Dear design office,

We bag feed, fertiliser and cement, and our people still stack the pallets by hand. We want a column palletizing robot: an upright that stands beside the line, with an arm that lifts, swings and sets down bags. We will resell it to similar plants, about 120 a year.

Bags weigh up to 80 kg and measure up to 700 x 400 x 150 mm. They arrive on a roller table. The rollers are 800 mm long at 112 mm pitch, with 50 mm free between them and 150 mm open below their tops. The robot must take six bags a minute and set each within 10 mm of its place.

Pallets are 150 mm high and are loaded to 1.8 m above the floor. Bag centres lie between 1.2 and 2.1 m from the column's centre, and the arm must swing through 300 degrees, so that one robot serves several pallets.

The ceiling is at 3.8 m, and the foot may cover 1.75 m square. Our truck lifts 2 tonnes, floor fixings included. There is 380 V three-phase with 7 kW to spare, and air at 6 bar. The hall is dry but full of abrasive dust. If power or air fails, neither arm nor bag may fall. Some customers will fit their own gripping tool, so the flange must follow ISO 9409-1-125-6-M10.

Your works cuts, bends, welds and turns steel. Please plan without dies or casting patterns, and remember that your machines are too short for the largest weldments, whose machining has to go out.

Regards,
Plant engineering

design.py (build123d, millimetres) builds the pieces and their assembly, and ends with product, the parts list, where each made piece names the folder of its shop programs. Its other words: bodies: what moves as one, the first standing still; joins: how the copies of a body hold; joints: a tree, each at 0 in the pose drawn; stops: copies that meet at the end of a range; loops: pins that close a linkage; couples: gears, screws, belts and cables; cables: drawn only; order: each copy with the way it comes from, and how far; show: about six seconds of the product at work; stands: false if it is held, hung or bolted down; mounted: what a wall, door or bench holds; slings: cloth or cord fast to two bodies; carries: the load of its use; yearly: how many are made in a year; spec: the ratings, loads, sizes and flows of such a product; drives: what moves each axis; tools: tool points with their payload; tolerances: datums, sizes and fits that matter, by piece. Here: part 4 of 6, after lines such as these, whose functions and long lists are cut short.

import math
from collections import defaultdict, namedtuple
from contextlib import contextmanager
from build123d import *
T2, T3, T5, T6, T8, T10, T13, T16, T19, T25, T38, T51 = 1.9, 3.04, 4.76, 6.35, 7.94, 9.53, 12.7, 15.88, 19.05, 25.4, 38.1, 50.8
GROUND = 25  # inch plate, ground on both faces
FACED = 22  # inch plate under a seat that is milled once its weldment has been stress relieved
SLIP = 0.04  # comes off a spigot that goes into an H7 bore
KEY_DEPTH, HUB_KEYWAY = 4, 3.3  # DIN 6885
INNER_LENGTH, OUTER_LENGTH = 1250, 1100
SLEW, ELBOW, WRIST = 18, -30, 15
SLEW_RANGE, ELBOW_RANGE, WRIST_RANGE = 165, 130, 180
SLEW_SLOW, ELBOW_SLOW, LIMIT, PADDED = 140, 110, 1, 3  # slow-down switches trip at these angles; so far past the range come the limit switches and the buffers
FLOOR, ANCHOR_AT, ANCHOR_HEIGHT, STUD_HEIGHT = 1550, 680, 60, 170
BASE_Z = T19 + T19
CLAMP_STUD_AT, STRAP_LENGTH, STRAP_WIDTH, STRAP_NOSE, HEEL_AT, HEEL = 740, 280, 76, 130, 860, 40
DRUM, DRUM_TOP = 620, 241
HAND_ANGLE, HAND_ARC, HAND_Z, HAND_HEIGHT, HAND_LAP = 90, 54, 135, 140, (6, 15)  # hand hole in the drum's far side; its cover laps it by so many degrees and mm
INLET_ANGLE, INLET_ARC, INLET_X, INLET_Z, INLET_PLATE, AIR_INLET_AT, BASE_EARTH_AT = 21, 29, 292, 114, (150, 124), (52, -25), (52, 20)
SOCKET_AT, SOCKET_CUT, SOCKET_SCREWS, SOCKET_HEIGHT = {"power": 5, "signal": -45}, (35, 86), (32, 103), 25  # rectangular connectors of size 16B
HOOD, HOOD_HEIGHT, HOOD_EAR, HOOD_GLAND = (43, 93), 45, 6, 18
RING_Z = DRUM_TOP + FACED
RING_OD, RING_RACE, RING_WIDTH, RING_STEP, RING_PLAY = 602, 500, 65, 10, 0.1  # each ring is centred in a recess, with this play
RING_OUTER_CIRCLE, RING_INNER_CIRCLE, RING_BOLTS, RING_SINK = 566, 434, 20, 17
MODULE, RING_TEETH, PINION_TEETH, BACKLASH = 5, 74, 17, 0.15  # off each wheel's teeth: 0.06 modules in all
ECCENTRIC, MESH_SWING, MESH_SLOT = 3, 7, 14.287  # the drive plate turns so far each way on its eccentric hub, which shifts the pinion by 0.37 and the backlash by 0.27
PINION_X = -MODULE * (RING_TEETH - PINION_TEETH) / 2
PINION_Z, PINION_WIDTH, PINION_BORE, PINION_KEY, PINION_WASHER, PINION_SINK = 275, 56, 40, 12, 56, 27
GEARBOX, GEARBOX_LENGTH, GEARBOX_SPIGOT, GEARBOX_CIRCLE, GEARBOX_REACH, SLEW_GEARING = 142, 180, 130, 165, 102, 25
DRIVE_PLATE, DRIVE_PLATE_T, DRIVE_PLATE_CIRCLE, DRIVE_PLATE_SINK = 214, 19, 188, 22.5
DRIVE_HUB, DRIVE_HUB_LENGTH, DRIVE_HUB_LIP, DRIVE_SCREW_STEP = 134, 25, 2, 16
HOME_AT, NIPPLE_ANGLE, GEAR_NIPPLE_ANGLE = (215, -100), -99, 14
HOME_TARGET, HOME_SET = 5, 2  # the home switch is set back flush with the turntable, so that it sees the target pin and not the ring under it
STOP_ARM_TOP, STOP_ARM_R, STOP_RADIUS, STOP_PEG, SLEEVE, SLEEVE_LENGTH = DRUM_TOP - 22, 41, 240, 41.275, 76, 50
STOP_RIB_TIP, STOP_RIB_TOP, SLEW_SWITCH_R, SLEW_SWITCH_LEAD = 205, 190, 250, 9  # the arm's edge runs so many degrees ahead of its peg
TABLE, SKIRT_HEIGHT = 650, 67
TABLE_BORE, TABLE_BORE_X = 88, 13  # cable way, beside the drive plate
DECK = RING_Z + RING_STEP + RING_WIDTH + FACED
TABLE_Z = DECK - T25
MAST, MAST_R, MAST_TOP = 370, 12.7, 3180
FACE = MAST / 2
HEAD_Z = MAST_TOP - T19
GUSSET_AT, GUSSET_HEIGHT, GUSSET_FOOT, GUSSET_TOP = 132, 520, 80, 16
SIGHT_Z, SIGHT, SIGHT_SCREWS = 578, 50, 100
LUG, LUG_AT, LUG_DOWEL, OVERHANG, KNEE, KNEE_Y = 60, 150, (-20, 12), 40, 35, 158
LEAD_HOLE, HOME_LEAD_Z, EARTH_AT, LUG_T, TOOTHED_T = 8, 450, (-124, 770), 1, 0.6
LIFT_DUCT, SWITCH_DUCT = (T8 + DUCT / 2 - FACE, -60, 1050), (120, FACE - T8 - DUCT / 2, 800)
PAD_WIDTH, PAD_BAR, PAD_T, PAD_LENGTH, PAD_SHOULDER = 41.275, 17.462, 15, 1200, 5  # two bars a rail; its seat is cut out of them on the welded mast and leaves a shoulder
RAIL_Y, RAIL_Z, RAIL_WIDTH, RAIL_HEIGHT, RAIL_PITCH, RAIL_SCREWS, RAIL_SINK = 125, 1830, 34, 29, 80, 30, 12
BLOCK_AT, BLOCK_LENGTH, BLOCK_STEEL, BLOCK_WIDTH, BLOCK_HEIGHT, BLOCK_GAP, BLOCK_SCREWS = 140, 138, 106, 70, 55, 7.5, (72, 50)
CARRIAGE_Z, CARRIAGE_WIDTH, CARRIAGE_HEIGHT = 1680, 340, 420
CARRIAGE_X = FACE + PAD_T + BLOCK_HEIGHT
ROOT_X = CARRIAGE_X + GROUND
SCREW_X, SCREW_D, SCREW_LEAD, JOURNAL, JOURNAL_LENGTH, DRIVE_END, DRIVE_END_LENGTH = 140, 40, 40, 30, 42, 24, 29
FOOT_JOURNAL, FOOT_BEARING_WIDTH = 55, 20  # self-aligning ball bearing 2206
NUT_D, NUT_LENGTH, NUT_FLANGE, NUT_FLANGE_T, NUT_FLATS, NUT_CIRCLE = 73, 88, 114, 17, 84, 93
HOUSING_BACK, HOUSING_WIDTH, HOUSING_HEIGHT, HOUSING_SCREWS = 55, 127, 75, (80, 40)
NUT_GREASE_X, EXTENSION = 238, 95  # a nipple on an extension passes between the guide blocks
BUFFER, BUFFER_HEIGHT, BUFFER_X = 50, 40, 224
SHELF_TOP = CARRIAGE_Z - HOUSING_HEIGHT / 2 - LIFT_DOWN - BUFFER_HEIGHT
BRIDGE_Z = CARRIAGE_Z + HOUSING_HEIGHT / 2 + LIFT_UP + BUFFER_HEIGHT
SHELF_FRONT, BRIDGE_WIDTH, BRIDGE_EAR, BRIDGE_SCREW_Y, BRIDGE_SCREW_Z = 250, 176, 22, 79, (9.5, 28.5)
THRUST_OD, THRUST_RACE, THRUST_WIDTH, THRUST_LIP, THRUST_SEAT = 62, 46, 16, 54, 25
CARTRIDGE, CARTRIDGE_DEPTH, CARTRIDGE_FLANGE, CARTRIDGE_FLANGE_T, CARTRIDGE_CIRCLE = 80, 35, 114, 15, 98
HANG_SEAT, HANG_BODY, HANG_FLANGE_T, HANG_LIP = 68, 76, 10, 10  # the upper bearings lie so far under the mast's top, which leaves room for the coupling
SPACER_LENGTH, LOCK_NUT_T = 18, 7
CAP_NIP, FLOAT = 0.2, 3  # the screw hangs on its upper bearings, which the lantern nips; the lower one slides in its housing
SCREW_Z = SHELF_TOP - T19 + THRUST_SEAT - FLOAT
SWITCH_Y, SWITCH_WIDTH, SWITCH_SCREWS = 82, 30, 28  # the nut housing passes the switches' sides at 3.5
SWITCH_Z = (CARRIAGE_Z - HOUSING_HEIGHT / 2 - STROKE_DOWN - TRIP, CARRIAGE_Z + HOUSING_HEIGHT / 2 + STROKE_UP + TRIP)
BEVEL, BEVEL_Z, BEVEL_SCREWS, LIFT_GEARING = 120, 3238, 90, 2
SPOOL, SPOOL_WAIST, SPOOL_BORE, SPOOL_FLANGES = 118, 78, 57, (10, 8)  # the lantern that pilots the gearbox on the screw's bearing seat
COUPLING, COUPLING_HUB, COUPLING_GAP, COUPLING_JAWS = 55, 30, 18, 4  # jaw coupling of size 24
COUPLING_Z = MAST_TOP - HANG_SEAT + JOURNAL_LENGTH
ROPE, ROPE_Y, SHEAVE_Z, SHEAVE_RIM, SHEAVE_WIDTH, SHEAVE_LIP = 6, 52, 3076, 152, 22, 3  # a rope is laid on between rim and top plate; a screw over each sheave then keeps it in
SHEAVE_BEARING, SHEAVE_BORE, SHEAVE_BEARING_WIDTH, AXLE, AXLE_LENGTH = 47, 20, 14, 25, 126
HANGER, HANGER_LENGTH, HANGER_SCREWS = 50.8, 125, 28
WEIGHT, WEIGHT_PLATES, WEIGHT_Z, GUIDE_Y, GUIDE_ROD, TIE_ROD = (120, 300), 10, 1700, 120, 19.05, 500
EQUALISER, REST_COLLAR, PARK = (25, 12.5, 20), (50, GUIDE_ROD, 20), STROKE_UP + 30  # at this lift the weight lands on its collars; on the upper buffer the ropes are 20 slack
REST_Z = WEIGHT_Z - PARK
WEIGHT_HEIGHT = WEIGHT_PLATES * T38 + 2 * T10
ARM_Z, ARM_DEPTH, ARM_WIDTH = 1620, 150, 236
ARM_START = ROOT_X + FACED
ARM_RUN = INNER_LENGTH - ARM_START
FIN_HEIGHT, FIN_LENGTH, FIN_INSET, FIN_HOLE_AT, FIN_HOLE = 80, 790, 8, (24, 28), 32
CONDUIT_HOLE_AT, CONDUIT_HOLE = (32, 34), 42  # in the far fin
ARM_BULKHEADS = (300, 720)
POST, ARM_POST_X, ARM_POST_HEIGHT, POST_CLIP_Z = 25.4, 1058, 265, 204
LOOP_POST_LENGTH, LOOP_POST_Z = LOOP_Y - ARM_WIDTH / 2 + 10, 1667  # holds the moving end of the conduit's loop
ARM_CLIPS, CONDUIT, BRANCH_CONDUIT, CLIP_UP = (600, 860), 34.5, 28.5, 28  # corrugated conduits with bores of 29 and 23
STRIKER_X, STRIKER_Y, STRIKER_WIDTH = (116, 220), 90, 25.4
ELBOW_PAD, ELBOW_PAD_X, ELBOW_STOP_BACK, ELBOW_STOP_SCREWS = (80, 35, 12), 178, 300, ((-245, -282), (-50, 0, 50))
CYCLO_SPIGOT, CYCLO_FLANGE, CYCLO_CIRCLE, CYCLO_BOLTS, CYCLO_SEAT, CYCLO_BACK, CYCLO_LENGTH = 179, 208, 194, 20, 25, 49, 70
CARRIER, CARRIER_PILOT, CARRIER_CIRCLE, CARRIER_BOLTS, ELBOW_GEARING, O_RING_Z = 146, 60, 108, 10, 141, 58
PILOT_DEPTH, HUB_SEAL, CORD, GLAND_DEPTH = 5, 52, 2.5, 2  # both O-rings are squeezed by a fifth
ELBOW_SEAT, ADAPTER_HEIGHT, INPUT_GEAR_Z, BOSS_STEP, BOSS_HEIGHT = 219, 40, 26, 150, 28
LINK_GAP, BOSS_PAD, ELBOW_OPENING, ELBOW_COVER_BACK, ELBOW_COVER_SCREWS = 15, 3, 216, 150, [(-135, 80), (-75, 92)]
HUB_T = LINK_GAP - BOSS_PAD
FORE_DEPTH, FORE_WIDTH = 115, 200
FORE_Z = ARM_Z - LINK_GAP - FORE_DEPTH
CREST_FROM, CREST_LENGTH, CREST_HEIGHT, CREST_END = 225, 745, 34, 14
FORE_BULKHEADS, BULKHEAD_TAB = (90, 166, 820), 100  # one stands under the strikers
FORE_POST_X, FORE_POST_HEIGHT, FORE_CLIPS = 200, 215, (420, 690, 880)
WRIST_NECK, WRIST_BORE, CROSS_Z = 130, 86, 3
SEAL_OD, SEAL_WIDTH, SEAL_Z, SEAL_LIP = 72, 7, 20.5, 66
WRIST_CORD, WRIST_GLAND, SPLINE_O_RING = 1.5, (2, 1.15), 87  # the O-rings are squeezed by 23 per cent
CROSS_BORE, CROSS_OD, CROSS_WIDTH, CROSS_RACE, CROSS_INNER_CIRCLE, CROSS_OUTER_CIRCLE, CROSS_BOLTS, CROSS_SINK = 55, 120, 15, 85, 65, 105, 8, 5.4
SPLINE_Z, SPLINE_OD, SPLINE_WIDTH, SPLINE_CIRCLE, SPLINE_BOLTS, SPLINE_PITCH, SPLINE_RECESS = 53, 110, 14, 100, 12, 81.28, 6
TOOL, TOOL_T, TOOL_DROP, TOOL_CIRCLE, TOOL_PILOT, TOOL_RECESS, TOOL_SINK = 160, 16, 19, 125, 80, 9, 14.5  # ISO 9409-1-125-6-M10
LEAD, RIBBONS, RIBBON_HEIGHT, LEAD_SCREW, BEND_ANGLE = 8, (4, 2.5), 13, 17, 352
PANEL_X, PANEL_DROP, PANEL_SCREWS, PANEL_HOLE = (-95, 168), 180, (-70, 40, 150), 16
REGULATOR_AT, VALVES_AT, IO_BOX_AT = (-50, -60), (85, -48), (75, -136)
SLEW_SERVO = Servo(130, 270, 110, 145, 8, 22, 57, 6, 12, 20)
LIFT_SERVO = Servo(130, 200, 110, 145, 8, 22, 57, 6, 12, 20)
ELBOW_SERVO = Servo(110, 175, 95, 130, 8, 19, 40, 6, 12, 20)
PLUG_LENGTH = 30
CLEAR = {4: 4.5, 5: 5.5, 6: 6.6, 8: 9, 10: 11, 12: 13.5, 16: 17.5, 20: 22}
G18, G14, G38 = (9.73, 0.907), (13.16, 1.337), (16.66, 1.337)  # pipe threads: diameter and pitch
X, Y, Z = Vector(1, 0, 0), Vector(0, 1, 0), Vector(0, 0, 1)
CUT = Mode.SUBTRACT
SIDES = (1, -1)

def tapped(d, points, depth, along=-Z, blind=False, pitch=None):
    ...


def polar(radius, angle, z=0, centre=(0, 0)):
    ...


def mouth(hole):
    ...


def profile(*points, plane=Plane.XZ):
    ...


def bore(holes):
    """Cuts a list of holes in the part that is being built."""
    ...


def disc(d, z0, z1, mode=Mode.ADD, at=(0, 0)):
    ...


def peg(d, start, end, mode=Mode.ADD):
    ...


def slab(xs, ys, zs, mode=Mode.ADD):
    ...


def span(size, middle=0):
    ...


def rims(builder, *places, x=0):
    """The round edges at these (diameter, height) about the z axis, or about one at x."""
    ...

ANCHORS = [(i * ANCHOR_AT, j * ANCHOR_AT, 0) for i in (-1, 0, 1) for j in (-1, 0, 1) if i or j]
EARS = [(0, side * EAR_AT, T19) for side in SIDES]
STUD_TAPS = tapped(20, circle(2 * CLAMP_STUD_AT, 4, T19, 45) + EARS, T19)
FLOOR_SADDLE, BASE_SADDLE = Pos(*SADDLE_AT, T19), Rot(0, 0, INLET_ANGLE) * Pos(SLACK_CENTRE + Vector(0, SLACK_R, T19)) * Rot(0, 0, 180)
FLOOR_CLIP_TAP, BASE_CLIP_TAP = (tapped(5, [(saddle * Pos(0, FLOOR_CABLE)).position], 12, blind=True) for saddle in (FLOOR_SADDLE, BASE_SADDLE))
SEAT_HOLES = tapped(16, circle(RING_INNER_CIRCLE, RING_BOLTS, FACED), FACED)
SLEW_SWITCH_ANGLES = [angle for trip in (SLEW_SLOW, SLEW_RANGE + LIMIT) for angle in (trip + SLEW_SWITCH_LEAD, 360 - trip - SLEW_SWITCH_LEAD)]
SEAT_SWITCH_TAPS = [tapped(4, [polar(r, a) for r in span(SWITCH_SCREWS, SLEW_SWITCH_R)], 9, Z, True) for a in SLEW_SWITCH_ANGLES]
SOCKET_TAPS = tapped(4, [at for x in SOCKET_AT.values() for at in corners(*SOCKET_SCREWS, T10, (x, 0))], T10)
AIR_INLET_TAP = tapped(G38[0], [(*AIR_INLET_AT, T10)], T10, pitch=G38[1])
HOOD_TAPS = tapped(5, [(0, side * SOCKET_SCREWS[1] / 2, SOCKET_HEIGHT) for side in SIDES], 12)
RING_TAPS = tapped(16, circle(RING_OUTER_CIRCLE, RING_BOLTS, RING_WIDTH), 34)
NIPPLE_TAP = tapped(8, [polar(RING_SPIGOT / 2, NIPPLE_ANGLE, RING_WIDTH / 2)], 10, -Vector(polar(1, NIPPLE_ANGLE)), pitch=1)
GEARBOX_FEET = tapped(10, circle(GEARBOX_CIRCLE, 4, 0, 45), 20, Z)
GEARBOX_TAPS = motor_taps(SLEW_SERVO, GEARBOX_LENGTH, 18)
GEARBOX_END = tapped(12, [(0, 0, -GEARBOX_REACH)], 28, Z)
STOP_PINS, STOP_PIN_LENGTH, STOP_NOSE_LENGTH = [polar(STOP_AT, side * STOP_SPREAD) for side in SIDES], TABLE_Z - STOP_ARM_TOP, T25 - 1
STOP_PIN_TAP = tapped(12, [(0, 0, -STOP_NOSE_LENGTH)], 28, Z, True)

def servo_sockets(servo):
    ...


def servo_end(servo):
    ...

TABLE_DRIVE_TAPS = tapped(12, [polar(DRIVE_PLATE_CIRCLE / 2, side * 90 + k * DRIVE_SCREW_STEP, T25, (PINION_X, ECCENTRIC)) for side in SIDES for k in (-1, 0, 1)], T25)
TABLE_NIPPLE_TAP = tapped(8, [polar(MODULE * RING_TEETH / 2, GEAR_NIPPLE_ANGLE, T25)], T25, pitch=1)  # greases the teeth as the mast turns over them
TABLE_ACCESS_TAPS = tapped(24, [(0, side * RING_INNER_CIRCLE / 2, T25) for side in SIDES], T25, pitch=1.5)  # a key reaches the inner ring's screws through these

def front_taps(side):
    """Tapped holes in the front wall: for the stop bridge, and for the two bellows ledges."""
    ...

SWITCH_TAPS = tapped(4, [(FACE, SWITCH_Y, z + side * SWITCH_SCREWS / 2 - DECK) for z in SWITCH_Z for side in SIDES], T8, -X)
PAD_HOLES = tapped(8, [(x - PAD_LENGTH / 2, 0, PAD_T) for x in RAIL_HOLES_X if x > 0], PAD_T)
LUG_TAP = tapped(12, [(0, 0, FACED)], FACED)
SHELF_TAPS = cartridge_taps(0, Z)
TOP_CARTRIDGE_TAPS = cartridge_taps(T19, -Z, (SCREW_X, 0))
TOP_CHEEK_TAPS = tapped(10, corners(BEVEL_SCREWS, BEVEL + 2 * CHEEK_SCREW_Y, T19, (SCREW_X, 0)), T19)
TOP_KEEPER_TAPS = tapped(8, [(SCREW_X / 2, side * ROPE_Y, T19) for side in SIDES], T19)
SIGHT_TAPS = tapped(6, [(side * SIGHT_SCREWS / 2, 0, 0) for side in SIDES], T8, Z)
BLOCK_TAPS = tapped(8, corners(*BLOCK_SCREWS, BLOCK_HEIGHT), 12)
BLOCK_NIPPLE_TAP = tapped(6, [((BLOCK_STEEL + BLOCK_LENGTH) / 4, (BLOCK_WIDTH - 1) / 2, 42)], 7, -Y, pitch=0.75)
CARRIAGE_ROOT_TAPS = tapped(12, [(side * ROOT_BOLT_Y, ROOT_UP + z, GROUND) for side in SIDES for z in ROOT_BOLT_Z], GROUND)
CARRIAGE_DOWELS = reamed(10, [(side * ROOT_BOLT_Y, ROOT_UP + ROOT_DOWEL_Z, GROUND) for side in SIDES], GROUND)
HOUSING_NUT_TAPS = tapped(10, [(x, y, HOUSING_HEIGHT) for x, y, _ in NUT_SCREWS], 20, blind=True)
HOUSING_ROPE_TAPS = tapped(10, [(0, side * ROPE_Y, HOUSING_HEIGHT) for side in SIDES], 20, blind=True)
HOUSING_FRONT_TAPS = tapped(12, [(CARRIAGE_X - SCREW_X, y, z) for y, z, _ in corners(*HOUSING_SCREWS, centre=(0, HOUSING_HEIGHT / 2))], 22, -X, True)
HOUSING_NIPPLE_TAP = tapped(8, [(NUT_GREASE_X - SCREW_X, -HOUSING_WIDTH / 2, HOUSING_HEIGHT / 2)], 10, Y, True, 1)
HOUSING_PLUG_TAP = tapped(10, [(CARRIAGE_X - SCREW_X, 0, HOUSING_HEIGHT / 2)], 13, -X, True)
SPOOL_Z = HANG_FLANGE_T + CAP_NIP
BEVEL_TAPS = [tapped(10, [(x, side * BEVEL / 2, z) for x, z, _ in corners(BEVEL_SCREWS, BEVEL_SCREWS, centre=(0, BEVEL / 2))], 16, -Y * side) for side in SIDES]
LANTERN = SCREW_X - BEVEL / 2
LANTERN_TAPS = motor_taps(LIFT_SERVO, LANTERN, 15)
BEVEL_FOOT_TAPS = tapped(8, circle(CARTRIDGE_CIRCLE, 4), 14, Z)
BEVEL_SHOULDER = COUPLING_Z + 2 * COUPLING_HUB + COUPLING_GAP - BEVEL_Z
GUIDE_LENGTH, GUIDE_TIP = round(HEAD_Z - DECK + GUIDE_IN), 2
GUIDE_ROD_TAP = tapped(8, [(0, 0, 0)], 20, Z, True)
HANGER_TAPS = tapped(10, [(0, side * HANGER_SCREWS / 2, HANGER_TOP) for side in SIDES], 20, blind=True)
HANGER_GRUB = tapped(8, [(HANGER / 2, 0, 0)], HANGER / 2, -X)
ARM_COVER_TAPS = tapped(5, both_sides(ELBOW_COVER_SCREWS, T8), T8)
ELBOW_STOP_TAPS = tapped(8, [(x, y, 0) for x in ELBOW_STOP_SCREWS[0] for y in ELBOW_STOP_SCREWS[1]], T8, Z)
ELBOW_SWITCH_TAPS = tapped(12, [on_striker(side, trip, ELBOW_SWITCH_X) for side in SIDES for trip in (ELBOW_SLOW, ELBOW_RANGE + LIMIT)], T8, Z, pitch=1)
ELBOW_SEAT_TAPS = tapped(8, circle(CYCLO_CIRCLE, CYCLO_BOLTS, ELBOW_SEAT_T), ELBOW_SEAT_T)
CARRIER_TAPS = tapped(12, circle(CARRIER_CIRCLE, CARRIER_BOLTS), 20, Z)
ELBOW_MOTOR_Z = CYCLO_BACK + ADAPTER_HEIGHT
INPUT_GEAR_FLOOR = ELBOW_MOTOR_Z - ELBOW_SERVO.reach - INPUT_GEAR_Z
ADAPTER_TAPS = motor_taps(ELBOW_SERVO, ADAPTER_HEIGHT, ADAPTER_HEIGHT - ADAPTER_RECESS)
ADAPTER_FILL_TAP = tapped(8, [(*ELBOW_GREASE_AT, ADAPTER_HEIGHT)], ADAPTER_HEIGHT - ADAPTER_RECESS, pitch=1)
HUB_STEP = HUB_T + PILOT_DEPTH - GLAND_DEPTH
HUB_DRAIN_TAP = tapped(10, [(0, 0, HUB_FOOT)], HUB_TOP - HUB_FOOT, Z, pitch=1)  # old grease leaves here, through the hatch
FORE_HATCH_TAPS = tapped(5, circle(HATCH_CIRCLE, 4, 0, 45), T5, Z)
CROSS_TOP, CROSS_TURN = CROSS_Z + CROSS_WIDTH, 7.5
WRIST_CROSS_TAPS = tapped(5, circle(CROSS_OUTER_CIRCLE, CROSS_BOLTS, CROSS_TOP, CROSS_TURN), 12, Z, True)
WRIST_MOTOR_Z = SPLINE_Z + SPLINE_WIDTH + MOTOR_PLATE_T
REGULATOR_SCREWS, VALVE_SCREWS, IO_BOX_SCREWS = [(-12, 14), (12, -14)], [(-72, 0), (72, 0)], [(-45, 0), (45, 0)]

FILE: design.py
PANEL_UNITS = ((REGULATOR_AT, REGULATOR_SCREWS), (VALVES_AT, VALVE_SCREWS), (IO_BOX_AT, IO_BOX_SCREWS))
VALVE_OUTLETS = [(x, y) for x in (-60, -40, -20) for y in (10, -10)]


def unit_taps(screws):
    return tapped(5, [(x, y, 0) for x, y in screws], 10, Z)


def make_valve_panel():
    with BuildPart() as panel:
        with BuildSketch():
            with Locations((sum(PANEL_X) / 2, -PANEL_DROP / 2)):
                RectangleRounded(PANEL_X[1] - PANEL_X[0], PANEL_DROP, 6)
            with Locations((PANEL_X[0], -PANEL_DROP)):
                RectangleRounded(200, 150, 10, mode=CUT)
            with Locations((VALVES_AT[0] - 40, VALVES_AT[1])):
                RectangleRounded(50, 32, 4, mode=CUT)  # way for the air tubes
            with Locations(IO_BOX_AT):
                Circle(PANEL_HOLE / 2, mode=CUT)  # and for the switches' leads
            with Locations([(x, -T13 / 2) for x in PANEL_SCREWS], [(at[0] + x, at[1] + y) for at, screws in PANEL_UNITS for x, y in screws]):
                Circle(CLEAR[5] / 2, mode=CUT)
        extrude(amount=T3)
    return panel.part


GAUGE_TAP = tapped(G14[0], [(0, 0, 40)], 12, pitch=G14[1])


def make_regulator():
    with BuildPart() as regulator:
        slab(span(40), span(44), (0, 40))
        fillet(regulator.edges().filter_by(Axis.Z), 4)
        peg(30, (0, -22, 20), (0, -50, 20))  # knob
        peg(14, (-32, 0, 20), (32, 0, 20))  # push-in ports
        bore(unit_taps(REGULATOR_SCREWS) + GAUGE_TAP)
    return regulator.part


def make_gauge_case():
    with BuildPart() as case:
        disc(G14[0], -11, 0)
        extrude(hexagon(14, 0), 6)
        disc(72, 6, 32)
        fillet(rims(case, (72, 6), (72, 32)), 3)
        disc(48, 9, 32, CUT)
        disc(8, 9, 30)
        slab((-18, 6), span(1.6), (29, 30))  # pointer
    return case.part


def make_gauge_dial():
    with BuildPart() as dial:
        disc(48, 27, 28)
        disc(8, 27, 28, CUT)
        with BuildSketch(Plane.XY.offset(28)):
            with PolarLocations(20, 11, -45, 270, endpoint=True):
                Rectangle(4, 0.8)
        extrude(amount=-0.3, mode=CUT)
    return dial.part


def make_valve_manifold():
    with BuildPart() as manifold:
        slab(span(160), span(56), (0, 22))
        chamfer(manifold.edges().filter_by(Axis.Z), 2)
        bore(unit_taps(VALVE_SCREWS))
    return manifold.part


def make_valve():
    with BuildPart() as valve:
        slab(span(64), span(22), (22, 48))
        for side in SIDES:  # two coils: the spool stays where it is when power fails
            slab((side * 32, side * 76), span(20), (22, 54))
        chamfer(valve.edges().group_by(Axis.Z)[-1], 2)
    return valve.part


def make_valve_knob():
    with BuildPart() as knob:
        disc(20, 48, 62)
        chamfer(rims(knob, (20, 62)), 2)
    return knob.part


IO_GLANDS = (-30, 30)


def make_io_box():
    with BuildPart() as box:
        slab(span(120), span(80), (0, 35))
        fillet(box.edges().filter_by(Axis.Z), 6)
        chamfer(box.edges().group_by(Axis.Z)[-1], 2)
        slab(span(108), span(68), (12, 32), CUT)
        disc(PANEL_HOLE - 2, 0, 12, CUT)
        disc(PANEL_HOLE + 6, 0, 2, CUT)
        for x in IO_GLANDS:
            peg(LEAD + 0.5, (x, -30, 20), (x, -40, 20), CUT)
        bore(unit_taps(IO_BOX_SCREWS))
    return box.part


def make_panel_grommet():
    """Its collar lies between the panel and the box."""
    with BuildPart() as grommet:
        disc(PANEL_HOLE, -2, T3)
        disc(PANEL_HOLE + 4, T3, T3 + 2)
        disc(PANEL_HOLE - 4, -2, T3 + 2, CUT)
    return grommet.part


def make_io_gland():
    with BuildPart() as gland:
        peg(20, (0, -40, 20), (0, -58, 20))
        peg(LEAD + 0.5, (0, -40, 20), (0, -58, 20), CUT)
    return gland.part


# ---------------------------------------------------------------- standard fasteners

def hexagon(flats, z):
    with BuildSketch(Plane.XY.offset(z)) as sketch:
        RegularPolygon(flats / 2, 6, major_radius=False)
    return sketch.sketch


CAP_HEADS = {4: (7, 3), 5: (8.5, 4), 6: (10, 5), 8: (13, 6), 10: (16, 8), 12: (18, 10), 16: (24, 14)}
BUTTON_HEADS = {4: (7.6, 2.2, 2.5), 5: (9.5, 2.75, 3), 6: (10.5, 3.3, 4), 8: (14, 4.4, 5)}
NUTS = {12: (18, 10.8), 16: (24, 14.8), 20: (30, 18)}
HEAVY_WASHER = (25, 10.5, 4)  # DIN 7349, over the pillow blocks' slots
WASHERS = {12: (24, 13, 2.5), 16: (30, 17, 3), 20: (37, 21, 3)}


def shank(d, length):
    lead = min(0.6, 0.12 * d)
    return [(0, -length), (d / 2 - lead, -length), (d / 2, lead - length)]


def make_cap_screw(d, length):
    head, key = CAP_HEADS[d]
    with BuildPart() as screw:
        revolve(profile(*shank(d, length), (d / 2, 0), (head / 2, 0), (head / 2, 0.9 * d), (head / 2 - 0.09 * d, d), (0, d)), Axis.Z)
        extrude(hexagon(key, d), -0.55 * d, mode=CUT)
    return screw.part


def make_button_screw(d, length):
    head, high, key = BUTTON_HEADS[d]
    with BuildPart() as screw:
        revolve(profile(*shank(d, length), (d / 2, 0), (head / 2, 0), (head / 2, 0.15 * high), (0.45 * head, 0.4 * high), (0.34 * head, 0.78 * high), (0.2 * head, high), (0, high)), Axis.Z)
        extrude(hexagon(key, high), -0.6 * high, mode=CUT)
    return screw.part


def make_sunk_screw(d, length):
    with BuildPart() as screw:
        revolve(profile(*shank(d, length), (d / 2, -0.62 * d), (1.12 * d, 0), (0, 0)), Axis.Z)
        extrude(hexagon(2 * d / 3, 0), -0.44 * d, mode=CUT)
    return screw.part


def make_bolt(d, length, flats, high):
    with BuildPart() as bolt:
        revolve(profile(*shank(d, length), (d / 2, 0), (0, 0)), Axis.Z)
        extrude(hexagon(flats, 0), high)
    return bolt.part


def make_set_screw(d, length):
    with BuildPart() as screw:
        revolve(profile(*shank(d, length), (d / 2, 0), (0, 0)), Axis.Z)
        extrude(hexagon(d / 2, 0), -min(0.65 * d, length / 2), mode=CUT)
    return screw.part


def make_stud(d, length):
    with BuildPart() as stud:
        revolve(profile(*shank(d, length), (d / 2, 0), (0, 0)), Axis.Z)
    return stud.part


def make_nut(d, flats, high):
    with BuildPart() as nut:
        extrude(hexagon(flats, 0), high)
        revolve(profile((d / 2, 0), (flats / 2, 0), (0.6 * flats, 0.08 * flats), (0.6 * flats, high - 0.08 * flats), (flats / 2, high), (d / 2, high)), Axis.Z, mode=Mode.INTERSECT)
    return nut.part


def make_dowel(d, length):
    with BuildPart() as dowel:
        disc(d, 0, length)
        chamfer(dowel.edges().filter_by(GeomType.CIRCLE), 0.1 * d)
    return dowel.part

# ---------------------------------------------------------------- putting it together: every copy's place, body and way in

AT, BODIES, JOINS, STEPS = defaultdict(list), defaultdict(list), [], [[]]
HERE, FLIP, UPRIGHT = Location(), Rot(180, 0, 0), Rot(90, 0, 0)
ACROSS = Location(Plane.YZ)


def turn(angle):
    return Rot(0, 0, angle)


def up(z):
    return Pos(0, 0, z)


def facing(origin, z_dir, x_dir):
    return Location(Plane(origin, x_dir, z_dir))


def point(place, at=(0, 0, 0)):
    return [round(v, 4) for v in (place * Pos(at)).position]


def heading(place, way=Z):
    return [round(v, 6) for v in (place * Pos(way)).position - place.position]


def seat(piece, body, place):
    AT[piece].append(place)
    BODIES[body].append(f"{piece}-{len(AT[piece])}")
    return BODIES[body][-1]


def bring(copies, place, *moves, then=()):
    """A step of the order. The moves lead out from the place, in its own frame; further ones are in the mast's."""
    if len(moves) > 1 or then:
        STEPS[-1].append({"put": copies, "path": [heading(place, move) for move in moves] + [heading(ON_MAST, move) for move in then]})
    else:
        STEPS[-1].append({"put": copies, "from": heading(place, moves[0].normalized()), "travel": round(moves[0].length)})
    return copies


def fit(piece, body, place, *moves, then=(), **joins):
    copy, = bring([seat(piece, body, place)], place, *(moves or [60 * Z]), then=then)
    JOINS.extend([copy, other, kind] for kind, others in joins.items() for other in ([others] if isinstance(others, str) else others))
    return copy


def fit_all(piece, body, places, move, then=()):
    """Copies that don't touch each other go in together where they come from the same side."""
    sides = defaultdict(list)
    for place in places:
        sides[tuple(round(v, 3) for v in heading(place, move))].append(place)
    return [copy for side in sides.values() for copy in bring([seat(piece, body, place) for place in side], side[0], move, then=then)]


def unit(place, move, *parts):
    """A bought unit whose parts belong to several bodies."""
    return bring([seat(piece, body, place * offset) for piece, body, offset in parts], place, move)


def screws(length, body, place, holes, grip, kind="Screw", then=()):
    """A screw in each tapped hole, its head at the distance grip from the hole's mouth."""
    return fit_all(f"{kind} M{holes[0].d}x{length}", body, [place * mouth(hole) * up(grip) for hole in holes], (length + 2) * Z, then)


def nuts(d, body, places, run):
    fit_all(f"Washer M{d}", body, places, run * Z)
    fit_all(f"Nut M{d}", body, [place * up(WASHERS[d][2]) for place in places], run * Z)


@contextmanager
def bench(name, place, *moves):
    """What is built aside and then goes in as one."""
    STEPS.append([])
    yield
    steps = STEPS.pop()
    STEPS[-1].append({"group": name, "steps": steps})
    bring([f"@{name}"], place, *moves)


def servo(axis, body, place, parts=("housing", "cover", "stator", "encoder", "brake")):
    unit(place, 80 * Z, *[(f"{axis} motor {part}", body, HERE) for part in parts], (f"{axis} motor rotor", f"{axis.lower()} rotor", HERE))


def far_nipple(body, port):
    fit("Nipple extension", body, port, 10 * Z)
    fit("Grease nipple", body, port * up(EXTENSION), 8 * Z)


def earth(body, lug, *way):
    """The toothed washer lies under the lug, on a spot that is masked from the coat."""
    fit("Toothed washer", body, lug * up(-TOOTHED_T), *way or [20 * Z])
    fit("Earth lug", body, lug, *way or [20 * Z])
    fit("Button screw M5x8", body, lug * up(LUG_T), *way or [10 * Z])


def plugs(spec, body, place):
    """Screws the power and the encoder plug into a servo, and gives the places of their tails."""
    sockets = [place * mouth(holes[0]) for holes in servo_sockets(spec)]
    for socket, thread in zip(sockets, (spec.plug, 12)):
        fit(f"Plug M{thread}", body, socket, 8 * Z)
    return [socket * up(PLUG_LENGTH) for socket in sockets]


def bearing(name, place, inner, outer, move):
    return unit(place, move, (f"{name} inner ring", inner, HERE), (f"{name} outer ring", outer, HERE))


def box_beam(link, body, place, start, width, depth, t, bulkheads, noses, plate):
    """Welds webs, bulkheads and noses onto a bottom plate, and gives their names."""
    walls = [fit(f"{link} web", body, place * Pos(start, y, t) * UPRIGHT, 30 * Y, weld=plate) for y in (t - width / 2, width / 2)]
    ribs = [fit(f"{link} bulkhead", body, place * Pos(start + x, 0, depth / 2) * ACROSS, depth * Y, weld=[plate, *walls]) for x in bulkheads]
    return walls + ribs + [fit(f"{link} nose", body, place * nose_at * up(t), depth * Z, weld=[plate, *walls]) for nose_at in noses]


ON_MAST = turn(SLEW)
ON_DECK = ON_MAST * up(DECK)
ON_ARM = ON_MAST * Pos(INNER_LENGTH, 0, ARM_Z)
ON_FORE = ON_MAST * Pos(INNER_LENGTH, 0, FORE_Z) * turn(ELBOW)
ON_WRIST = ON_FORE * Pos(OUTER_LENGTH, 0, 0)
ON_TOOL = ON_WRIST * up(-TOOL_DROP) * turn(WRIST)

# Floor plate and base
floor_plate = fit("Floor plate", "base", HERE)
anchors = fit_all("Anchor stud", "base", [Pos(at) * up(ANCHOR_HEIGHT) for at in ANCHORS], ANCHOR_HEIGHT * Z)  # drawn without the length that is set in the concrete
nuts(16, "base", [Pos(at) * up(T19) for at in ANCHORS], ANCHOR_HEIGHT)
fit("Floor cable clip", "base", FLOOR_SADDLE)
screws(8, "base", HERE, FLOOR_CLIP_TAP, 2, "Button screw")
INLET, ON_DRUM = turn(INLET_ANGLE) * facing((INLET_X, 0, INLET_Z), X, Y), turn(INLET_ANGLE) * up(BASE_Z)
with bench("base weldment", HERE, 100 * Z):
    base_plate = fit("Base plate", "base", up(T19))
    drum = fit("Drum", "base", ON_DRUM, weld=base_plate)
    fit("Stop rib", "base", turn(180) * Pos(0, T25 / 2, BASE_Z) * UPRIGHT, DRUM_TOP * Y, weld=[base_plate, drum])
    ring_seat = fit("Ring seat", "base", up(DRUM_TOP), weld=drum)
    for angle in range(45, 360, 90):
        fit("Base rib", "base", turn(angle) * Pos(0, T51 / 2, BASE_Z) * UPRIGHT, 60 * X, weld=[base_plate, drum])
    fit("Inlet plate", "base", INLET, weld=drum)
STRAPS = [turn(angle) * Pos(CLAMP_STUD_AT, 0, BASE_Z) for angle in range(45, 360, 90)]
fit_all("Base stud", "base", [Pos(*tuple(hole.at)[:2], STUD_HEIGHT) for hole in STUD_TAPS], 60 * Z)
for k, strap in enumerate(STRAPS, 1):
    with bench(f"clamp {k}", strap, STUD_HEIGHT * Z):
        clamp = fit("Clamp strap", "base", strap)
        fit("Clamp heel", "base", strap * Pos(HEEL_AT - CLAMP_STUD_AT, 0, -T19), -30 * Z, weld=clamp)
nuts(20, "base", [strap * up(T16) for strap in STRAPS] + [Pos(ear) * up(T19) for ear in EARS], STUD_HEIGHT)  # 30 N m on the straps, 300 on the ears
SOCKETS = {line: INLET * Pos(x, 0, T10) for line, x in SOCKET_AT.items()}
AIR_INLET, BASE_EARTH = INLET * mouth(AIR_INLET_TAP[0]), INLET * facing((*BASE_EARTH_AT, -TOOTHED_T), -Z, -Y)
for piece, socket in zip(("Base socket", "Signal socket"), SOCKETS.values()):
    fit(piece, "base", socket, 30 * Z)
screws(12, "base", INLET, SOCKET_TAPS, 4)
for piece, socket in zip(("Base plug", "Signal plug"), SOCKETS.values()):
    fit(piece, "base", socket * up(SOCKET_HEIGHT), 30 * Z)
    screws(16, "base", socket, HOOD_TAPS, HOOD_EAR)
fit("Air inlet", "base", AIR_INLET, 10 * Z)
earth("base", BASE_EARTH, 200 * Z, -250 * X)
SLEW_SWITCHES = [turn(angle) * facing((SLEW_SWITCH_R, 0, DRUM_TOP), -Z, X) for angle in SLEW_SWITCH_ANGLES]
for angle, switch, taps in zip(SLEW_SWITCH_ANGLES, SLEW_SWITCHES, SEAT_SWITCH_TAPS):
    way_in = [Vector(polar(-200, angle - SLEW)), 150 * Z]
    fit("Slew switch", "base", switch, 10 * Z, then=way_in)
    screws(25, "base", up(DRUM_TOP), taps, 18, "Button screw", way_in)

# Slewing ring
OUTER_RING = ON_MAST * up(RING_Z + RING_STEP)
unit(up(RING_Z), 60 * Z, ("Slewing inner ring", "base", HERE), ("Slewing seal", "base", up(RING_STEP - 5)), ("Slewing outer ring", "mast", ON_MAST * up(RING_STEP)))
screws(70, "base", up(DRUM_TOP), SEAT_HOLES, RING_WIDTH - RING_SINK)
fit("Grease nipple", "mast", OUTER_RING * mouth(NIPPLE_TAP[0]), 8 * Z)

# Mast
RAILS = {side: ON_MAST * facing((FACE, side * RAIL_Y, RAIL_Z), X, -side * Z) for side in SIDES}  # the shoulders lie inboard, the blocks' nipples outboard
LUGS = [ON_MAST * turn(angle) * Pos(LUG_AT, LUG_AT, HEAD_Z - FACED) for angle in range(0, 360, 90)]
SHELF = ON_MAST * Pos(SCREW_X, 0, SHELF_TOP - T19)
GUIDE_RODS = [ON_DECK * Pos(0, side * GUIDE_Y, 0) for side in SIDES]
STOPS = [ON_MAST * Pos(pin) * up(STOP_ARM_TOP) for pin in STOP_PINS]
SIGHT_PLACE = ON_MAST * facing((0, T8 - FACE, SIGHT_Z), Y, X)
ON_TABLE = ON_MAST * up(TABLE_Z)
with bench("mast", ON_MAST, 200 * Z):
    turntable = fit("Turntable", "mast", ON_TABLE)
    fit("Skirt", "mast", ON_MAST * up(TABLE_Z - SKIRT_HEIGHT) * turn(NIPPLE_ANGLE), -30 * Z, weld=turntable)
    with bench("near half", ON_DECK, -200 * Y):
        near_half = fit("Near mast half", "mast", ON_DECK, weld=turntable)
        fit("Cable duct", "mast", ON_MAST * Pos(LIFT_DUCT), 100 * X, weld=near_half)
    with bench("far half", ON_DECK, 200 * Y):
        far_half = fit("Far mast half", "mast", ON_DECK, weld=[turntable, near_half])
        fit("Cable duct", "mast", ON_MAST * Pos(SWITCH_DUCT), -100 * Y, weld=far_half)
    trough = fit("Trough", "mast", ON_DECK, GUIDE_LENGTH * Z, weld=[turntable, near_half, far_half])
    fit("Bearing shelf", "mast", SHELF, 200 * X, weld=trough)
    for side, half in zip(SIDES, (far_half, near_half)):
        for x in (GUSSET_AT, -GUSSET_AT):
            fit("Gusset", "mast", ON_DECK * facing((x - side * T16 / 2, side * FACE, 0), side * X, side * Y), 100 * X, weld=[turntable, half])
        for end in SIDES:
            fit("Rail pad", "mast", RAILS[side] * Pos(end * PAD_LENGTH / 2, 0, 0), weld=half)
    for lug, half in zip(LUGS, (far_half, far_half, near_half, near_half)):
        fit("Top lug", "mast", lug, weld=half)
    for stop in STOPS:
        fit("Stop pin", "mast", stop, -30 * Z, weld=turntable)
    fit("Sight cover", "mast", SIGHT_PLACE, 100 * Z, -300 * X)
    screws(16, "mast", SIGHT_PLACE, SIGHT_TAPS, T8, "Button screw")
    for rail in RAILS.values():
        fit("Rail", "mast", rail * up(PAD_T))
        for end in SIDES:
            screws(30, "mast", rail * Pos(end * PAD_LENGTH / 2, 0, 0), PAD_HOLES, RAIL_HEIGHT - RAIL_SINK)
    for rod in GUIDE_RODS:
        guide_rod = fit("Guide rod", "mast", rod, GUIDE_LENGTH * Z)
        screws(40, "mast", rod, GUIDE_ROD_TAP, T25)
        fit("Rest collar", "mast", rod * up(REST_Z - DECK), GUIDE_LENGTH * Z, clamp=guide_rod)  # the counterweight is parked on these for roping and shipping
screws(50, "mast", OUTER_RING, RING_TAPS, FACED)
fit_all("Access plug", "mast", [ON_TABLE * mouth(hole) for hole in TABLE_ACCESS_TAPS], 20 * Z)
fit("Grease nipple", "mast", ON_TABLE * mouth(TABLE_NIPPLE_TAP[0]), 8 * Z)
fit("Table grommet", "mast", ON_TABLE * Pos(TABLE_BORE_X, 0), 40 * Z, snap=turntable)

# Through the drum's hand hole: the stop arm, and the clip of the lines' loop
HAND_WAY, STOP_ARM = Vector(polar(450, HAND_ANGLE - SLEW)), ON_MAST * up(STOP_ARM_TOP - T25)
with bench("stop arm", ON_MAST, -26 * Z, -170 * X, 0.88 * HAND_WAY, 8 * Z, HAND_WAY):
    stop_arm = fit("Stop arm", "mast", STOP_ARM)
    stop_peg = fit("Stop peg", "mast", STOP_ARM * Pos(STOP_RADIUS, 0, -SLEEVE_LENGTH), -40 * Z, weld=stop_arm)
    fit("Stop sleeve", "mast", STOP_ARM * Pos(STOP_RADIUS, 0, -SLEEVE_LENGTH), -60 * Z, glue=stop_peg)
for stop in STOPS:
    fit("Pinion washer", "mast", stop * up(-T25) * FLIP, 10 * Z, then=[-100 * X, HAND_WAY])
    screws(35, "mast", stop, STOP_PIN_TAP, T25 - STOP_NOSE_LENGTH + T10, "Sunk screw", [-100 * X, HAND_WAY])
fit("Floor cable clip", "base", up(T19) * BASE_SADDLE, 35 * Z, then=[HAND_WAY])
screws(8, "base", up(T19), BASE_CLIP_TAP, 2, "Button screw", [80 * Z, HAND_WAY])
HOME = ON_DECK * Pos(HOME_AT)
with bench("home switch", HOME, 30 * Z):
    fit("Home switch", "mast", HOME * up(HOME_SET))
    fit("Switch nut", "mast", HOME, 45 * Z)

# Slew drive
DRIVE = ON_DECK * Pos(PINION_X, 0, 0)
SLEW_GEARBOX = DRIVE * up(DRIVE_PLATE_T)
SLEW_MOTOR = SLEW_GEARBOX * up(GEARBOX_LENGTH) * turn(180)
MESH = turn(180 - SLEW * RING_TEETH / PINION_TEETH)
PINION = DRIVE * up(PINION_Z - DECK) * MESH
with bench("slew drive", ON_MAST, 115 * Z, -ECCENTRIC * Y, -300 * X):
    unit(SLEW_GEARBOX, 60 * Z, ("Slew gearbox case", "mast", HERE), ("Slew gearbox output", "slew pinion", MESH), ("Slew gearbox input", "slew rotor", turn(180)))
    with bench("drive plate", DRIVE, -120 * Z):
        drive_plate = fit("Drive plate", "mast", DRIVE * Pos(0, ECCENTRIC) * turn(-90))
        rings = bearing("Pinion bearing", DRIVE * up(DRIVE_HUB_LIP - DRIVE_HUB_LENGTH), "slew pinion", "mast", 60 * Z)
        JOINS.extend([ring, other, "press"] for ring, other in zip(rings, ("Slew gearbox output-1", drive_plate)))
    screws(35, "mast", SLEW_GEARBOX, GEARBOX_FEET, DRIVE_PLATE_T, "Sunk screw")
    fit("Slew pinion", "slew pinion", PINION, -70 * Z)
    fit("Pinion washer", "slew pinion", PINION * FLIP, 20 * Z)
    screws(35, "slew pinion", SLEW_GEARBOX, GEARBOX_END, DECK + DRIVE_PLATE_T - GEARBOX_REACH - PINION_Z + T10, "Sunk screw")
    servo("Slew", "mast", SLEW_MOTOR)
    screws(25, "mast", SLEW_GEARBOX, GEARBOX_TAPS, SLEW_SERVO.flange)
fit_all("Washer M12", "mast", [ON_TABLE * mouth(tap) * up(DRIVE_PLATE_T) for tap in TABLE_DRIVE_TAPS], 20 * Z, [-250 * X])
screws(45, "mast", ON_TABLE, TABLE_DRIVE_TAPS, DRIVE_PLATE_T + WASHERS[12][2], then=[-250 * X])

# Counterweight
TIE_RODS = [ON_MAST * Pos(0, side * ROPE_Y, WEIGHT_Z) for side in SIDES]
with bench("counterweight", ON_MAST, (HEAD_Z - WEIGHT_Z + 50) * Z):
    level = WEIGHT_Z
    for k in range(WEIGHT_PLATES + 2):
        guide = k in (1, WEIGHT_PLATES)
        fit("Guide plate" if guide else "Weight plate", "counterweight", ON_MAST * up(level))
        level += T10 if guide else T38
    fit_all("Tie rod", "counterweight", [rod * up(WEIGHT_HEIGHT + 22) for rod in TIE_RODS], TIE_ROD * Z)
    fit_all("Rope socket", "counterweight", [rod * up(WEIGHT_HEIGHT) for rod in TIE_RODS], 30 * Z)
    # The stack hangs on a spring on each rope, so the two share its weight, and the nuts even out their lengths; the springs are drawn unloaded
    fit_all("Equaliser", "counterweight", [rod * FLIP for rod in TIE_RODS], 90 * Z)
    nuts(12, "counterweight", [rod * FLIP * up(EQUALISER[2]) for rod in TIE_RODS], 62)
    fit_all("Nut M12", "counterweight", [rod * FLIP * up(EQUALISER[2] + WASHERS[12][2] + NUTS[12][1]) for rod in TIE_RODS], 50 * Z)

# Ball screw, guide blocks and top plate
NUT_HOUSING = ON_MAST * Pos(SCREW_X, 0, CARRIAGE_Z - HOUSING_HEIGHT / 2)
SCREW = ON_MAST * Pos(SCREW_X, 0, SCREW_Z)
with bench("ball screw", ON_MAST, 100 * Z, 200 * X):
    unit(SCREW, 60 * Z, ("Ball screw", "ball screw", HERE), ("Ball nut", "inner arm", up(CARRIAGE_Z + HOUSING_HEIGHT / 2 - SCREW_Z)))
    fit("Nut housing", "inner arm", NUT_HOUSING, (SCREW_Z - CARRIAGE_Z - 120) * Z)
    screws(35, "inner arm", NUT_HOUSING, HOUSING_NUT_TAPS, NUT_FLANGE_T)
    fit_all("Rope stud", "inner arm", [NUT_HOUSING * mouth(hole) for hole in HOUSING_ROPE_TAPS], 20 * Z)
    screws(10, "inner arm", NUT_HOUSING, HOUSING_PLUG_TAP, -0.5, "Set screw")
BLOCKS = []
for z in (CARRIAGE_Z - BLOCK_AT, CARRIAGE_Z + BLOCK_AT):
    for side, rail in RAILS.items():
        BLOCKS.append(rail * Pos(side * (RAIL_Z - z), 0, PAD_T))
        unit(BLOCKS[-1], side * (z - MAST_TOP) * X, ("Guide block", "inner arm", HERE), ("Block seals", "inner arm", HERE))
fit_all("Block nipple", "inner arm", [block * mouth(BLOCK_NIPPLE_TAP[0]) for block in BLOCKS], 8 * Z)
far_nipple("inner arm", NUT_HOUSING * mouth(HOUSING_NIPPLE_TAP[0]))
BRIDGE = ON_MAST * Pos(FACE, 0, BRIDGE_Z)
BUFFERS = [ON_MAST * Pos(BUFFER_X, 0, SHELF_TOP), ON_MAST * Pos(BUFFER_X, 0, BRIDGE_Z) * FLIP]
fit("Stop bridge", "mast", BRIDGE, 80 * X)
for side in SIDES:
    screws(30, "mast", ON_DECK, front_taps(side)[0], BRIDGE_EAR)
for buffer in BUFFERS:
    unit(buffer, 20 * Z, ("Buffer stud", "mast", HERE), ("Buffer", "mast", HERE))
SWITCHES = [ON_MAST * facing((FACE, SWITCH_Y, z), X, Z) for z in SWITCH_Z]
fit_all("Limit switch", "mast", SWITCHES, 30 * Z)
screws(25, "mast", ON_DECK, SWITCH_TAPS, 18)
HEAD = ON_MAST * up(HEAD_Z)
HANG = ON_MAST * Pos(SCREW_X / 2, 0, SHEAVE_Z)
with bench("mast head", HEAD, 220 * Z):
    fit("Sheave hanger", "mast", HANG)
    fit("Sheave axle", "mast", HANG * UPRIGHT, AXLE_LENGTH * Z)
    screws(12, "mast", HANG, HANGER_GRUB, 12 + (AXLE - SLIP - HANGER) / 2, "Set screw")
    for side, name in zip(SIDES, ("far sheave", "near sheave")):
        wheel = HANG * facing((0, side * (ROPE_Y - SHEAVE_WIDTH / 2), 0), side * Y, X)
        with bench(name, wheel, 30 * Z):
            sheave = fit("Sheave", name, wheel)
            JOINS.append([bearing("Sheave bearing", wheel * up(SHEAVE_LIP), "mast", name, 30 * Z)[1], sheave, "press"])
            fit("Sheave circlip", name, wheel * up(SHEAVE_LIP + SHEAVE_BEARING_WIDTH + 0.05), 10 * Z, snap=sheave)
        fit("Axle circlip", "mast", wheel * up(SHEAVE_LIP + SHEAVE_BEARING_WIDTH + 0.05), 10 * Z, snap="Sheave axle-1")
    with bench("top plate", HEAD, 60 * Z):
        top = fit("Top plate", "mast", HEAD)
        for side in SIDES:
            fit("Top knee", "mast", HEAD * Pos(FACE + 0.5, side * KNEE_Y + T8 / 2, 0) * UPRIGHT, -40 * Y, weld=top)
    screws(35, "mast", HANG, HANGER_TAPS, T19)
for k in (0, 2):
    fit("Dowel 10x40", "mast", LUGS[k] * Pos(*LUG_DOWEL, FACED + T19 - 40), 45 * Z, press=f"Top lug-{k + 1}")
for lug in LUGS:
    screws(35, "mast", lug, LUG_TAP, T19)
screws(25, "mast", HEAD, TOP_KEEPER_TAPS, 0)
HANGING_END, FLOATING_END, ON_COUPLING = ON_MAST * Pos(SCREW_X, 0, MAST_TOP), SHELF * FLIP, ON_MAST * Pos(SCREW_X, 0, COUPLING_Z)
fit("Thrust housing", "mast", HANGING_END, 170 * Z)
for k in range(2):
    bearing("Screw bearing", HANGING_END * up(k * THRUST_WIDTH - HANG_SEAT), "ball screw", "mast", 170 * Z)
fit("Lock nut", "ball screw", HANGING_END * up(2 * THRUST_WIDTH - HANG_SEAT), 120 * Z)
fit("Key", "ball screw", ON_COUPLING * Pos(DRIVE_END / 2 - KEY_DEPTH, 0, DRIVE_END_LENGTH / 2), 8 * X, 100 * Z)
fit("Lift lantern", "mast", HANGING_END * up(SPOOL_Z), 170 * Z)
fit_all("Screw M8x35", "mast", [HEAD * mouth(tap) * up(SPOOL_Z + SPOOL_FLANGES[0]) for tap in TOP_CARTRIDGE_TAPS], 80 * Z)
fit("Bearing housing", "mast", FLOATING_END, 170 * Z, then=[200 * X])
FOOT_BEARING = FLOATING_END * up(FLOAT - THRUST_SEAT)
bearing("Foot bearing", FOOT_BEARING, "ball screw", "mast", 170 * Z)
fit("Bearing spacer", "ball screw", FOOT_BEARING * up(FOOT_BEARING_WIDTH), 170 * Z)
fit("Lock nut", "ball screw", FOOT_BEARING * up(FOOT_BEARING_WIDTH + SPACER_LENGTH), 120 * Z)
screws(30, "mast", SHELF, SHELF_TAPS, CARTRIDGE_FLANGE_T, then=[200 * X])

# Lift drive
BEVEL_BOX = ON_MAST * Pos(SCREW_X, 0, BEVEL_Z)
BEVEL_INPUT = facing((-BEVEL / 2, 0, BEVEL / 2), -X, Z)
LIFT_MOTOR = BEVEL_BOX * BEVEL_INPUT * up(LANTERN)
fit("Coupling hub", "ball screw", ON_COUPLING, 100 * Z, press="Ball screw-1")
fit("Coupling spider", "ball screw", ON_COUPLING * up(COUPLING_HUB), 70 * Z)
with bench("lift drive", HEAD, 100 * Z):
    unit(BEVEL_BOX, 60 * Z, ("Bevel gearbox case", "mast", HERE), ("Bevel gearbox lantern", "mast", BEVEL_INPUT), ("Bevel gearbox output", "ball screw", HERE), ("Bevel gearbox input", "lift rotor", BEVEL_INPUT))
    fit("Coupling hub", "ball screw", BEVEL_BOX * up(BEVEL_SHOULDER) * FLIP, 40 * Z, press="Bevel gearbox output-1")
    servo("Lift", "mast", LIFT_MOTOR)
    screws(25, "mast", BEVEL_BOX * BEVEL_INPUT, LANTERN_TAPS, LIFT_SERVO.flange)
for tap in BEVEL_FOOT_TAPS:
    screws(20, "mast", BEVEL_BOX, [tap], SPOOL_FLANGES[1], "Bolt", [tap.at])
# The brackets only steady the gearbox where the lantern has put it: each is drawn to the case first, and its foot is shimmed if it gapes
for angle, taps in zip((0, 180), BEVEL_TAPS):
    cheek = HANGING_END * turn(angle) * Pos(0, BEVEL / 2, 0)
    with bench(f"gearbox bracket {angle // 180 + 1}", cheek, 60 * Z, 200 * Y):
        bracket = fit("Gearbox bracket", "mast", cheek)
        fit("Bracket rib", "mast", cheek * Pos(-T8 / 2, T8, T8) * ACROSS, 80 * X, weld=bracket)
    screws(20, "mast", BEVEL_BOX, taps, T8)
screws(25, "mast", HEAD, TOP_CHEEK_TAPS, T8)

# Carriage and inner arm
CARRIAGE = ON_MAST * Pos(CARRIAGE_X, 0, CARRIAGE_Z) * ACROSS
carriage = fit("Carriage", "inner arm", CARRIAGE)
for block in BLOCKS:
    screws(25, "inner arm", block, BLOCK_TAPS, GROUND - 10)
screws(30, "inner arm", NUT_HOUSING, HOUSING_FRONT_TAPS, GROUND - 13)
for hole in CARRIAGE_DOWELS:
    fit("Dowel 10x40", "inner arm", CARRIAGE * mouth(hole) * up(-23), 30 * Z, press=carriage)
FINS = [ON_ARM * Pos(-ARM_RUN, y, ARM_DEPTH) * UPRIGHT for y in (ARM_WIDTH / 2 - FIN_INSET, T8 + FIN_INSET - ARM_WIDTH / 2)]
ARM_TOP = ON_ARM * up(ARM_DEPTH - T8)
ARM_POST = ON_ARM * Pos(ARM_POST_X - INNER_LENGTH, -POST / 2 - CLIP_UP, ARM_DEPTH)
FIN_X, FIN_Z = ARM_START + CONDUIT_HOLE_AT[0], ARM_Z + ARM_DEPTH + CONDUIT_HOLE_AT[1]
LOOP_POST = ON_MAST * facing((FIN_X + CLIP_UP + POST / 2, ARM_WIDTH / 2, LOOP_POST_Z), Y, -Z)
with bench("inner arm", ON_MAST, 60 * X):
    bottom = fit("Inner bottom plate", "inner arm", ON_ARM)
    fit("Elbow seat", "inner arm", ON_ARM * up(T8), weld=bottom)  # both seams are laid before the walls go on; the inner one is cut back with the bore
    walls = box_beam("Inner", "inner arm", ON_ARM, -ARM_RUN, ARM_WIDTH, ARM_DEPTH, T8, ARM_BULKHEADS, [HERE], bottom)
    top = fit("Inner top plate", "inner arm", ARM_TOP, weld=walls[:2] + walls[-1:])
    root = fit("Root flange", "inner arm", ON_MAST * Pos(ROOT_X, 0, ARM_Z) * ACROSS, -60 * Z, weld=[bottom, top, *walls[:2]])
    for piece, fin in zip(("Conduit fin", "Inner fin"), FINS):
        fit(piece, "inner arm", fin, 100 * Y, weld=[top, root])
    fit("Inner post", "inner arm", ARM_POST, weld=top)
    fit("Loop post", "inner arm", LOOP_POST, weld=walls[1])
screws(45, "inner arm", CARRIAGE, CARRIAGE_ROOT_TAPS, FACED)
ELBOW_SWITCHES = [ON_ARM * Pos(tap.at) * up(T25 + 2) for tap in ELBOW_SWITCH_TAPS]  # their faces are set flush with the underside; thread locker holds them, as a nut would foul the strikers
fit_all("Elbow switch", "inner arm", ELBOW_SWITCHES, -80 * Z)
with bench("elbow stop", ON_ARM, -30 * Z):
    elbow_stop = fit("Elbow stop", "inner arm", ON_ARM * up(-T13))
    for side in SIDES:
        pad = ON_ARM * turn(side * (ELBOW_RANGE + PADDED)) * Pos(ELBOW_PAD_X, side * (STRIKER_Y + ELBOW_PAD[1] / 2), -T13 / 2)
        fit("Elbow pad", "inner arm", pad, -side * 20 * Y, glue=elbow_stop)
screws(20, "inner arm", ON_ARM, ELBOW_STOP_TAPS, T13, "Sunk screw")

# Elbow
ELBOW_MOTOR = ON_ARM * up(ELBOW_MOTOR_Z) * turn(180)
unit(ON_ARM, (ARM_DEPTH + 10) * Z, ("Elbow reducer case", "inner arm", HERE), ("Elbow reducer seal", "inner arm", up(3)), ("Elbow reducer carrier", "outer arm", turn(ELBOW)))
fit("Elbow O-ring", "inner arm", ON_ARM * up(O_RING_Z), ARM_DEPTH * Z, snap="Elbow reducer case-1")  # it is stretched into its groove
fit("Elbow adapter", "inner arm", ON_ARM * up(CYCLO_BACK), ARM_DEPTH * Z)
screws(80, "inner arm", ON_ARM * up(T8), ELBOW_SEAT_TAPS, ELBOW_MOTOR_Z - CYCLO_SEAT)

with bench("elbow motor", ON_ARM, ARM_DEPTH * Z):
    servo("Elbow", "inner arm", ELBOW_MOTOR)
    fit("Elbow reducer input gear", "elbow rotor", ON_ARM * up(INPUT_GEAR_Z) * turn(180), -50 * Z)
    screws(35, "elbow rotor", ELBOW_MOTOR, servo_end(ELBOW_SERVO), INPUT_GEAR_FLOOR)
screws(25, "inner arm", ON_ARM * up(CYCLO_BACK), ADAPTER_TAPS, ELBOW_SERVO.flange)
far_nipple("inner arm", ON_ARM * up(CYCLO_BACK) * mouth(ADAPTER_FILL_TAP[0]))
fit("Elbow cover", "inner arm", ON_ARM * up(ARM_DEPTH), 120 * Z)
screws(8, "inner arm", ARM_TOP, ARM_COVER_TAPS, T2, "Button screw")

# Outer arm
FORE_TOP = ON_FORE * up(FORE_DEPTH - T5)
FORE_POST = ON_FORE * Pos(FORE_POST_X, 0, FORE_DEPTH)
HUB = ON_FORE * up(FORE_DEPTH + BOSS_PAD)
with bench("outer arm", ON_FORE, -60 * Z):
    bottom = fit("Outer bottom plate", "outer arm", ON_FORE)
    fit("Wrist seat", "outer arm", ON_WRIST * up(T5), weld=bottom)
    walls = box_beam("Outer", "outer arm", ON_FORE, 0, FORE_WIDTH, FORE_DEPTH, T5, FORE_BULKHEADS, [turn(180), Pos(OUTER_LENGTH, 0, 0)], bottom)
    with bench("outer arm lid", ON_FORE, 60 * Z):
        top = fit("Outer top plate", "outer arm", FORE_TOP, weld=walls)
        # A jig centres the boss for the seam round its pad. Once the lid is on, a 5 mm fillet, laid through the hatch, joins the boss all round to the webs, the first bulkhead and the nose
        fit("Elbow boss", "outer arm", HUB * up(-BOSS_HEIGHT), -30 * Z, weld=[top, *walls[:3], walls[-2]])
    for side in SIDES:
        fit("Elbow striker", "outer arm", ON_FORE * Pos(0, side * (STRIKER_Y - STRIKER_WIDTH / 2), FORE_DEPTH), weld=top)
    for y in (FORE_WIDTH / 2 - FIN_INSET, T5 + FIN_INSET - FORE_WIDTH / 2):
        fit("Outer fin", "outer arm", ON_FORE * Pos(CREST_FROM, y, FORE_DEPTH) * UPRIGHT, 60 * Y, weld=top)
    fit("Outer post", "outer arm", FORE_POST, weld=top)
    fit("Elbow hub", "outer arm", HUB)
    fit("Drain plug", "outer arm", HUB * mouth(HUB_DRAIN_TAP[0]), 10 * Z)
    fit("Hub O-ring", "outer arm", HUB * up(HUB_STEP + GLAND_DEPTH / 2), 20 * Z)
screws(55, "outer arm", ON_ARM * turn(ELBOW), CARRIER_TAPS, HUB_T + BOSS_HEIGHT)
fit("Hatch cover", "outer arm", ON_FORE * up(-T2), -30 * Z)
screws(8, "outer arm", ON_FORE, FORE_HATCH_TAPS, T2, "Button screw")

# Wrist
CUP = ON_WRIST * up(SPLINE_Z) * turn(WRIST)
WRIST_MOTOR = ON_WRIST * up(WRIST_MOTOR_Z) * turn(180)
with bench("wrist bearing", ON_WRIST, (FORE_DEPTH + 10) * Z):
    housing = fit("Wrist housing", "outer arm", ON_WRIST)
    fit("Wrist seal", "outer arm", ON_WRIST * up(SEAL_Z), press=housing)
    fit("Spline O-ring", "outer arm", ON_WRIST * up(SPLINE_Z - WRIST_GLAND[1] / 2), 20 * Z)
    unit(ON_WRIST * up(CROSS_Z), -30 * Z, ("Wrist bearing outer ring", "outer arm", turn(CROSS_TURN)), ("Wrist bearing inner ring", "gripper", turn(WRIST)))
    screws(20, "outer arm", ON_WRIST, WRIST_CROSS_TAPS, CROSS_WIDTH - CROSS_SINK)
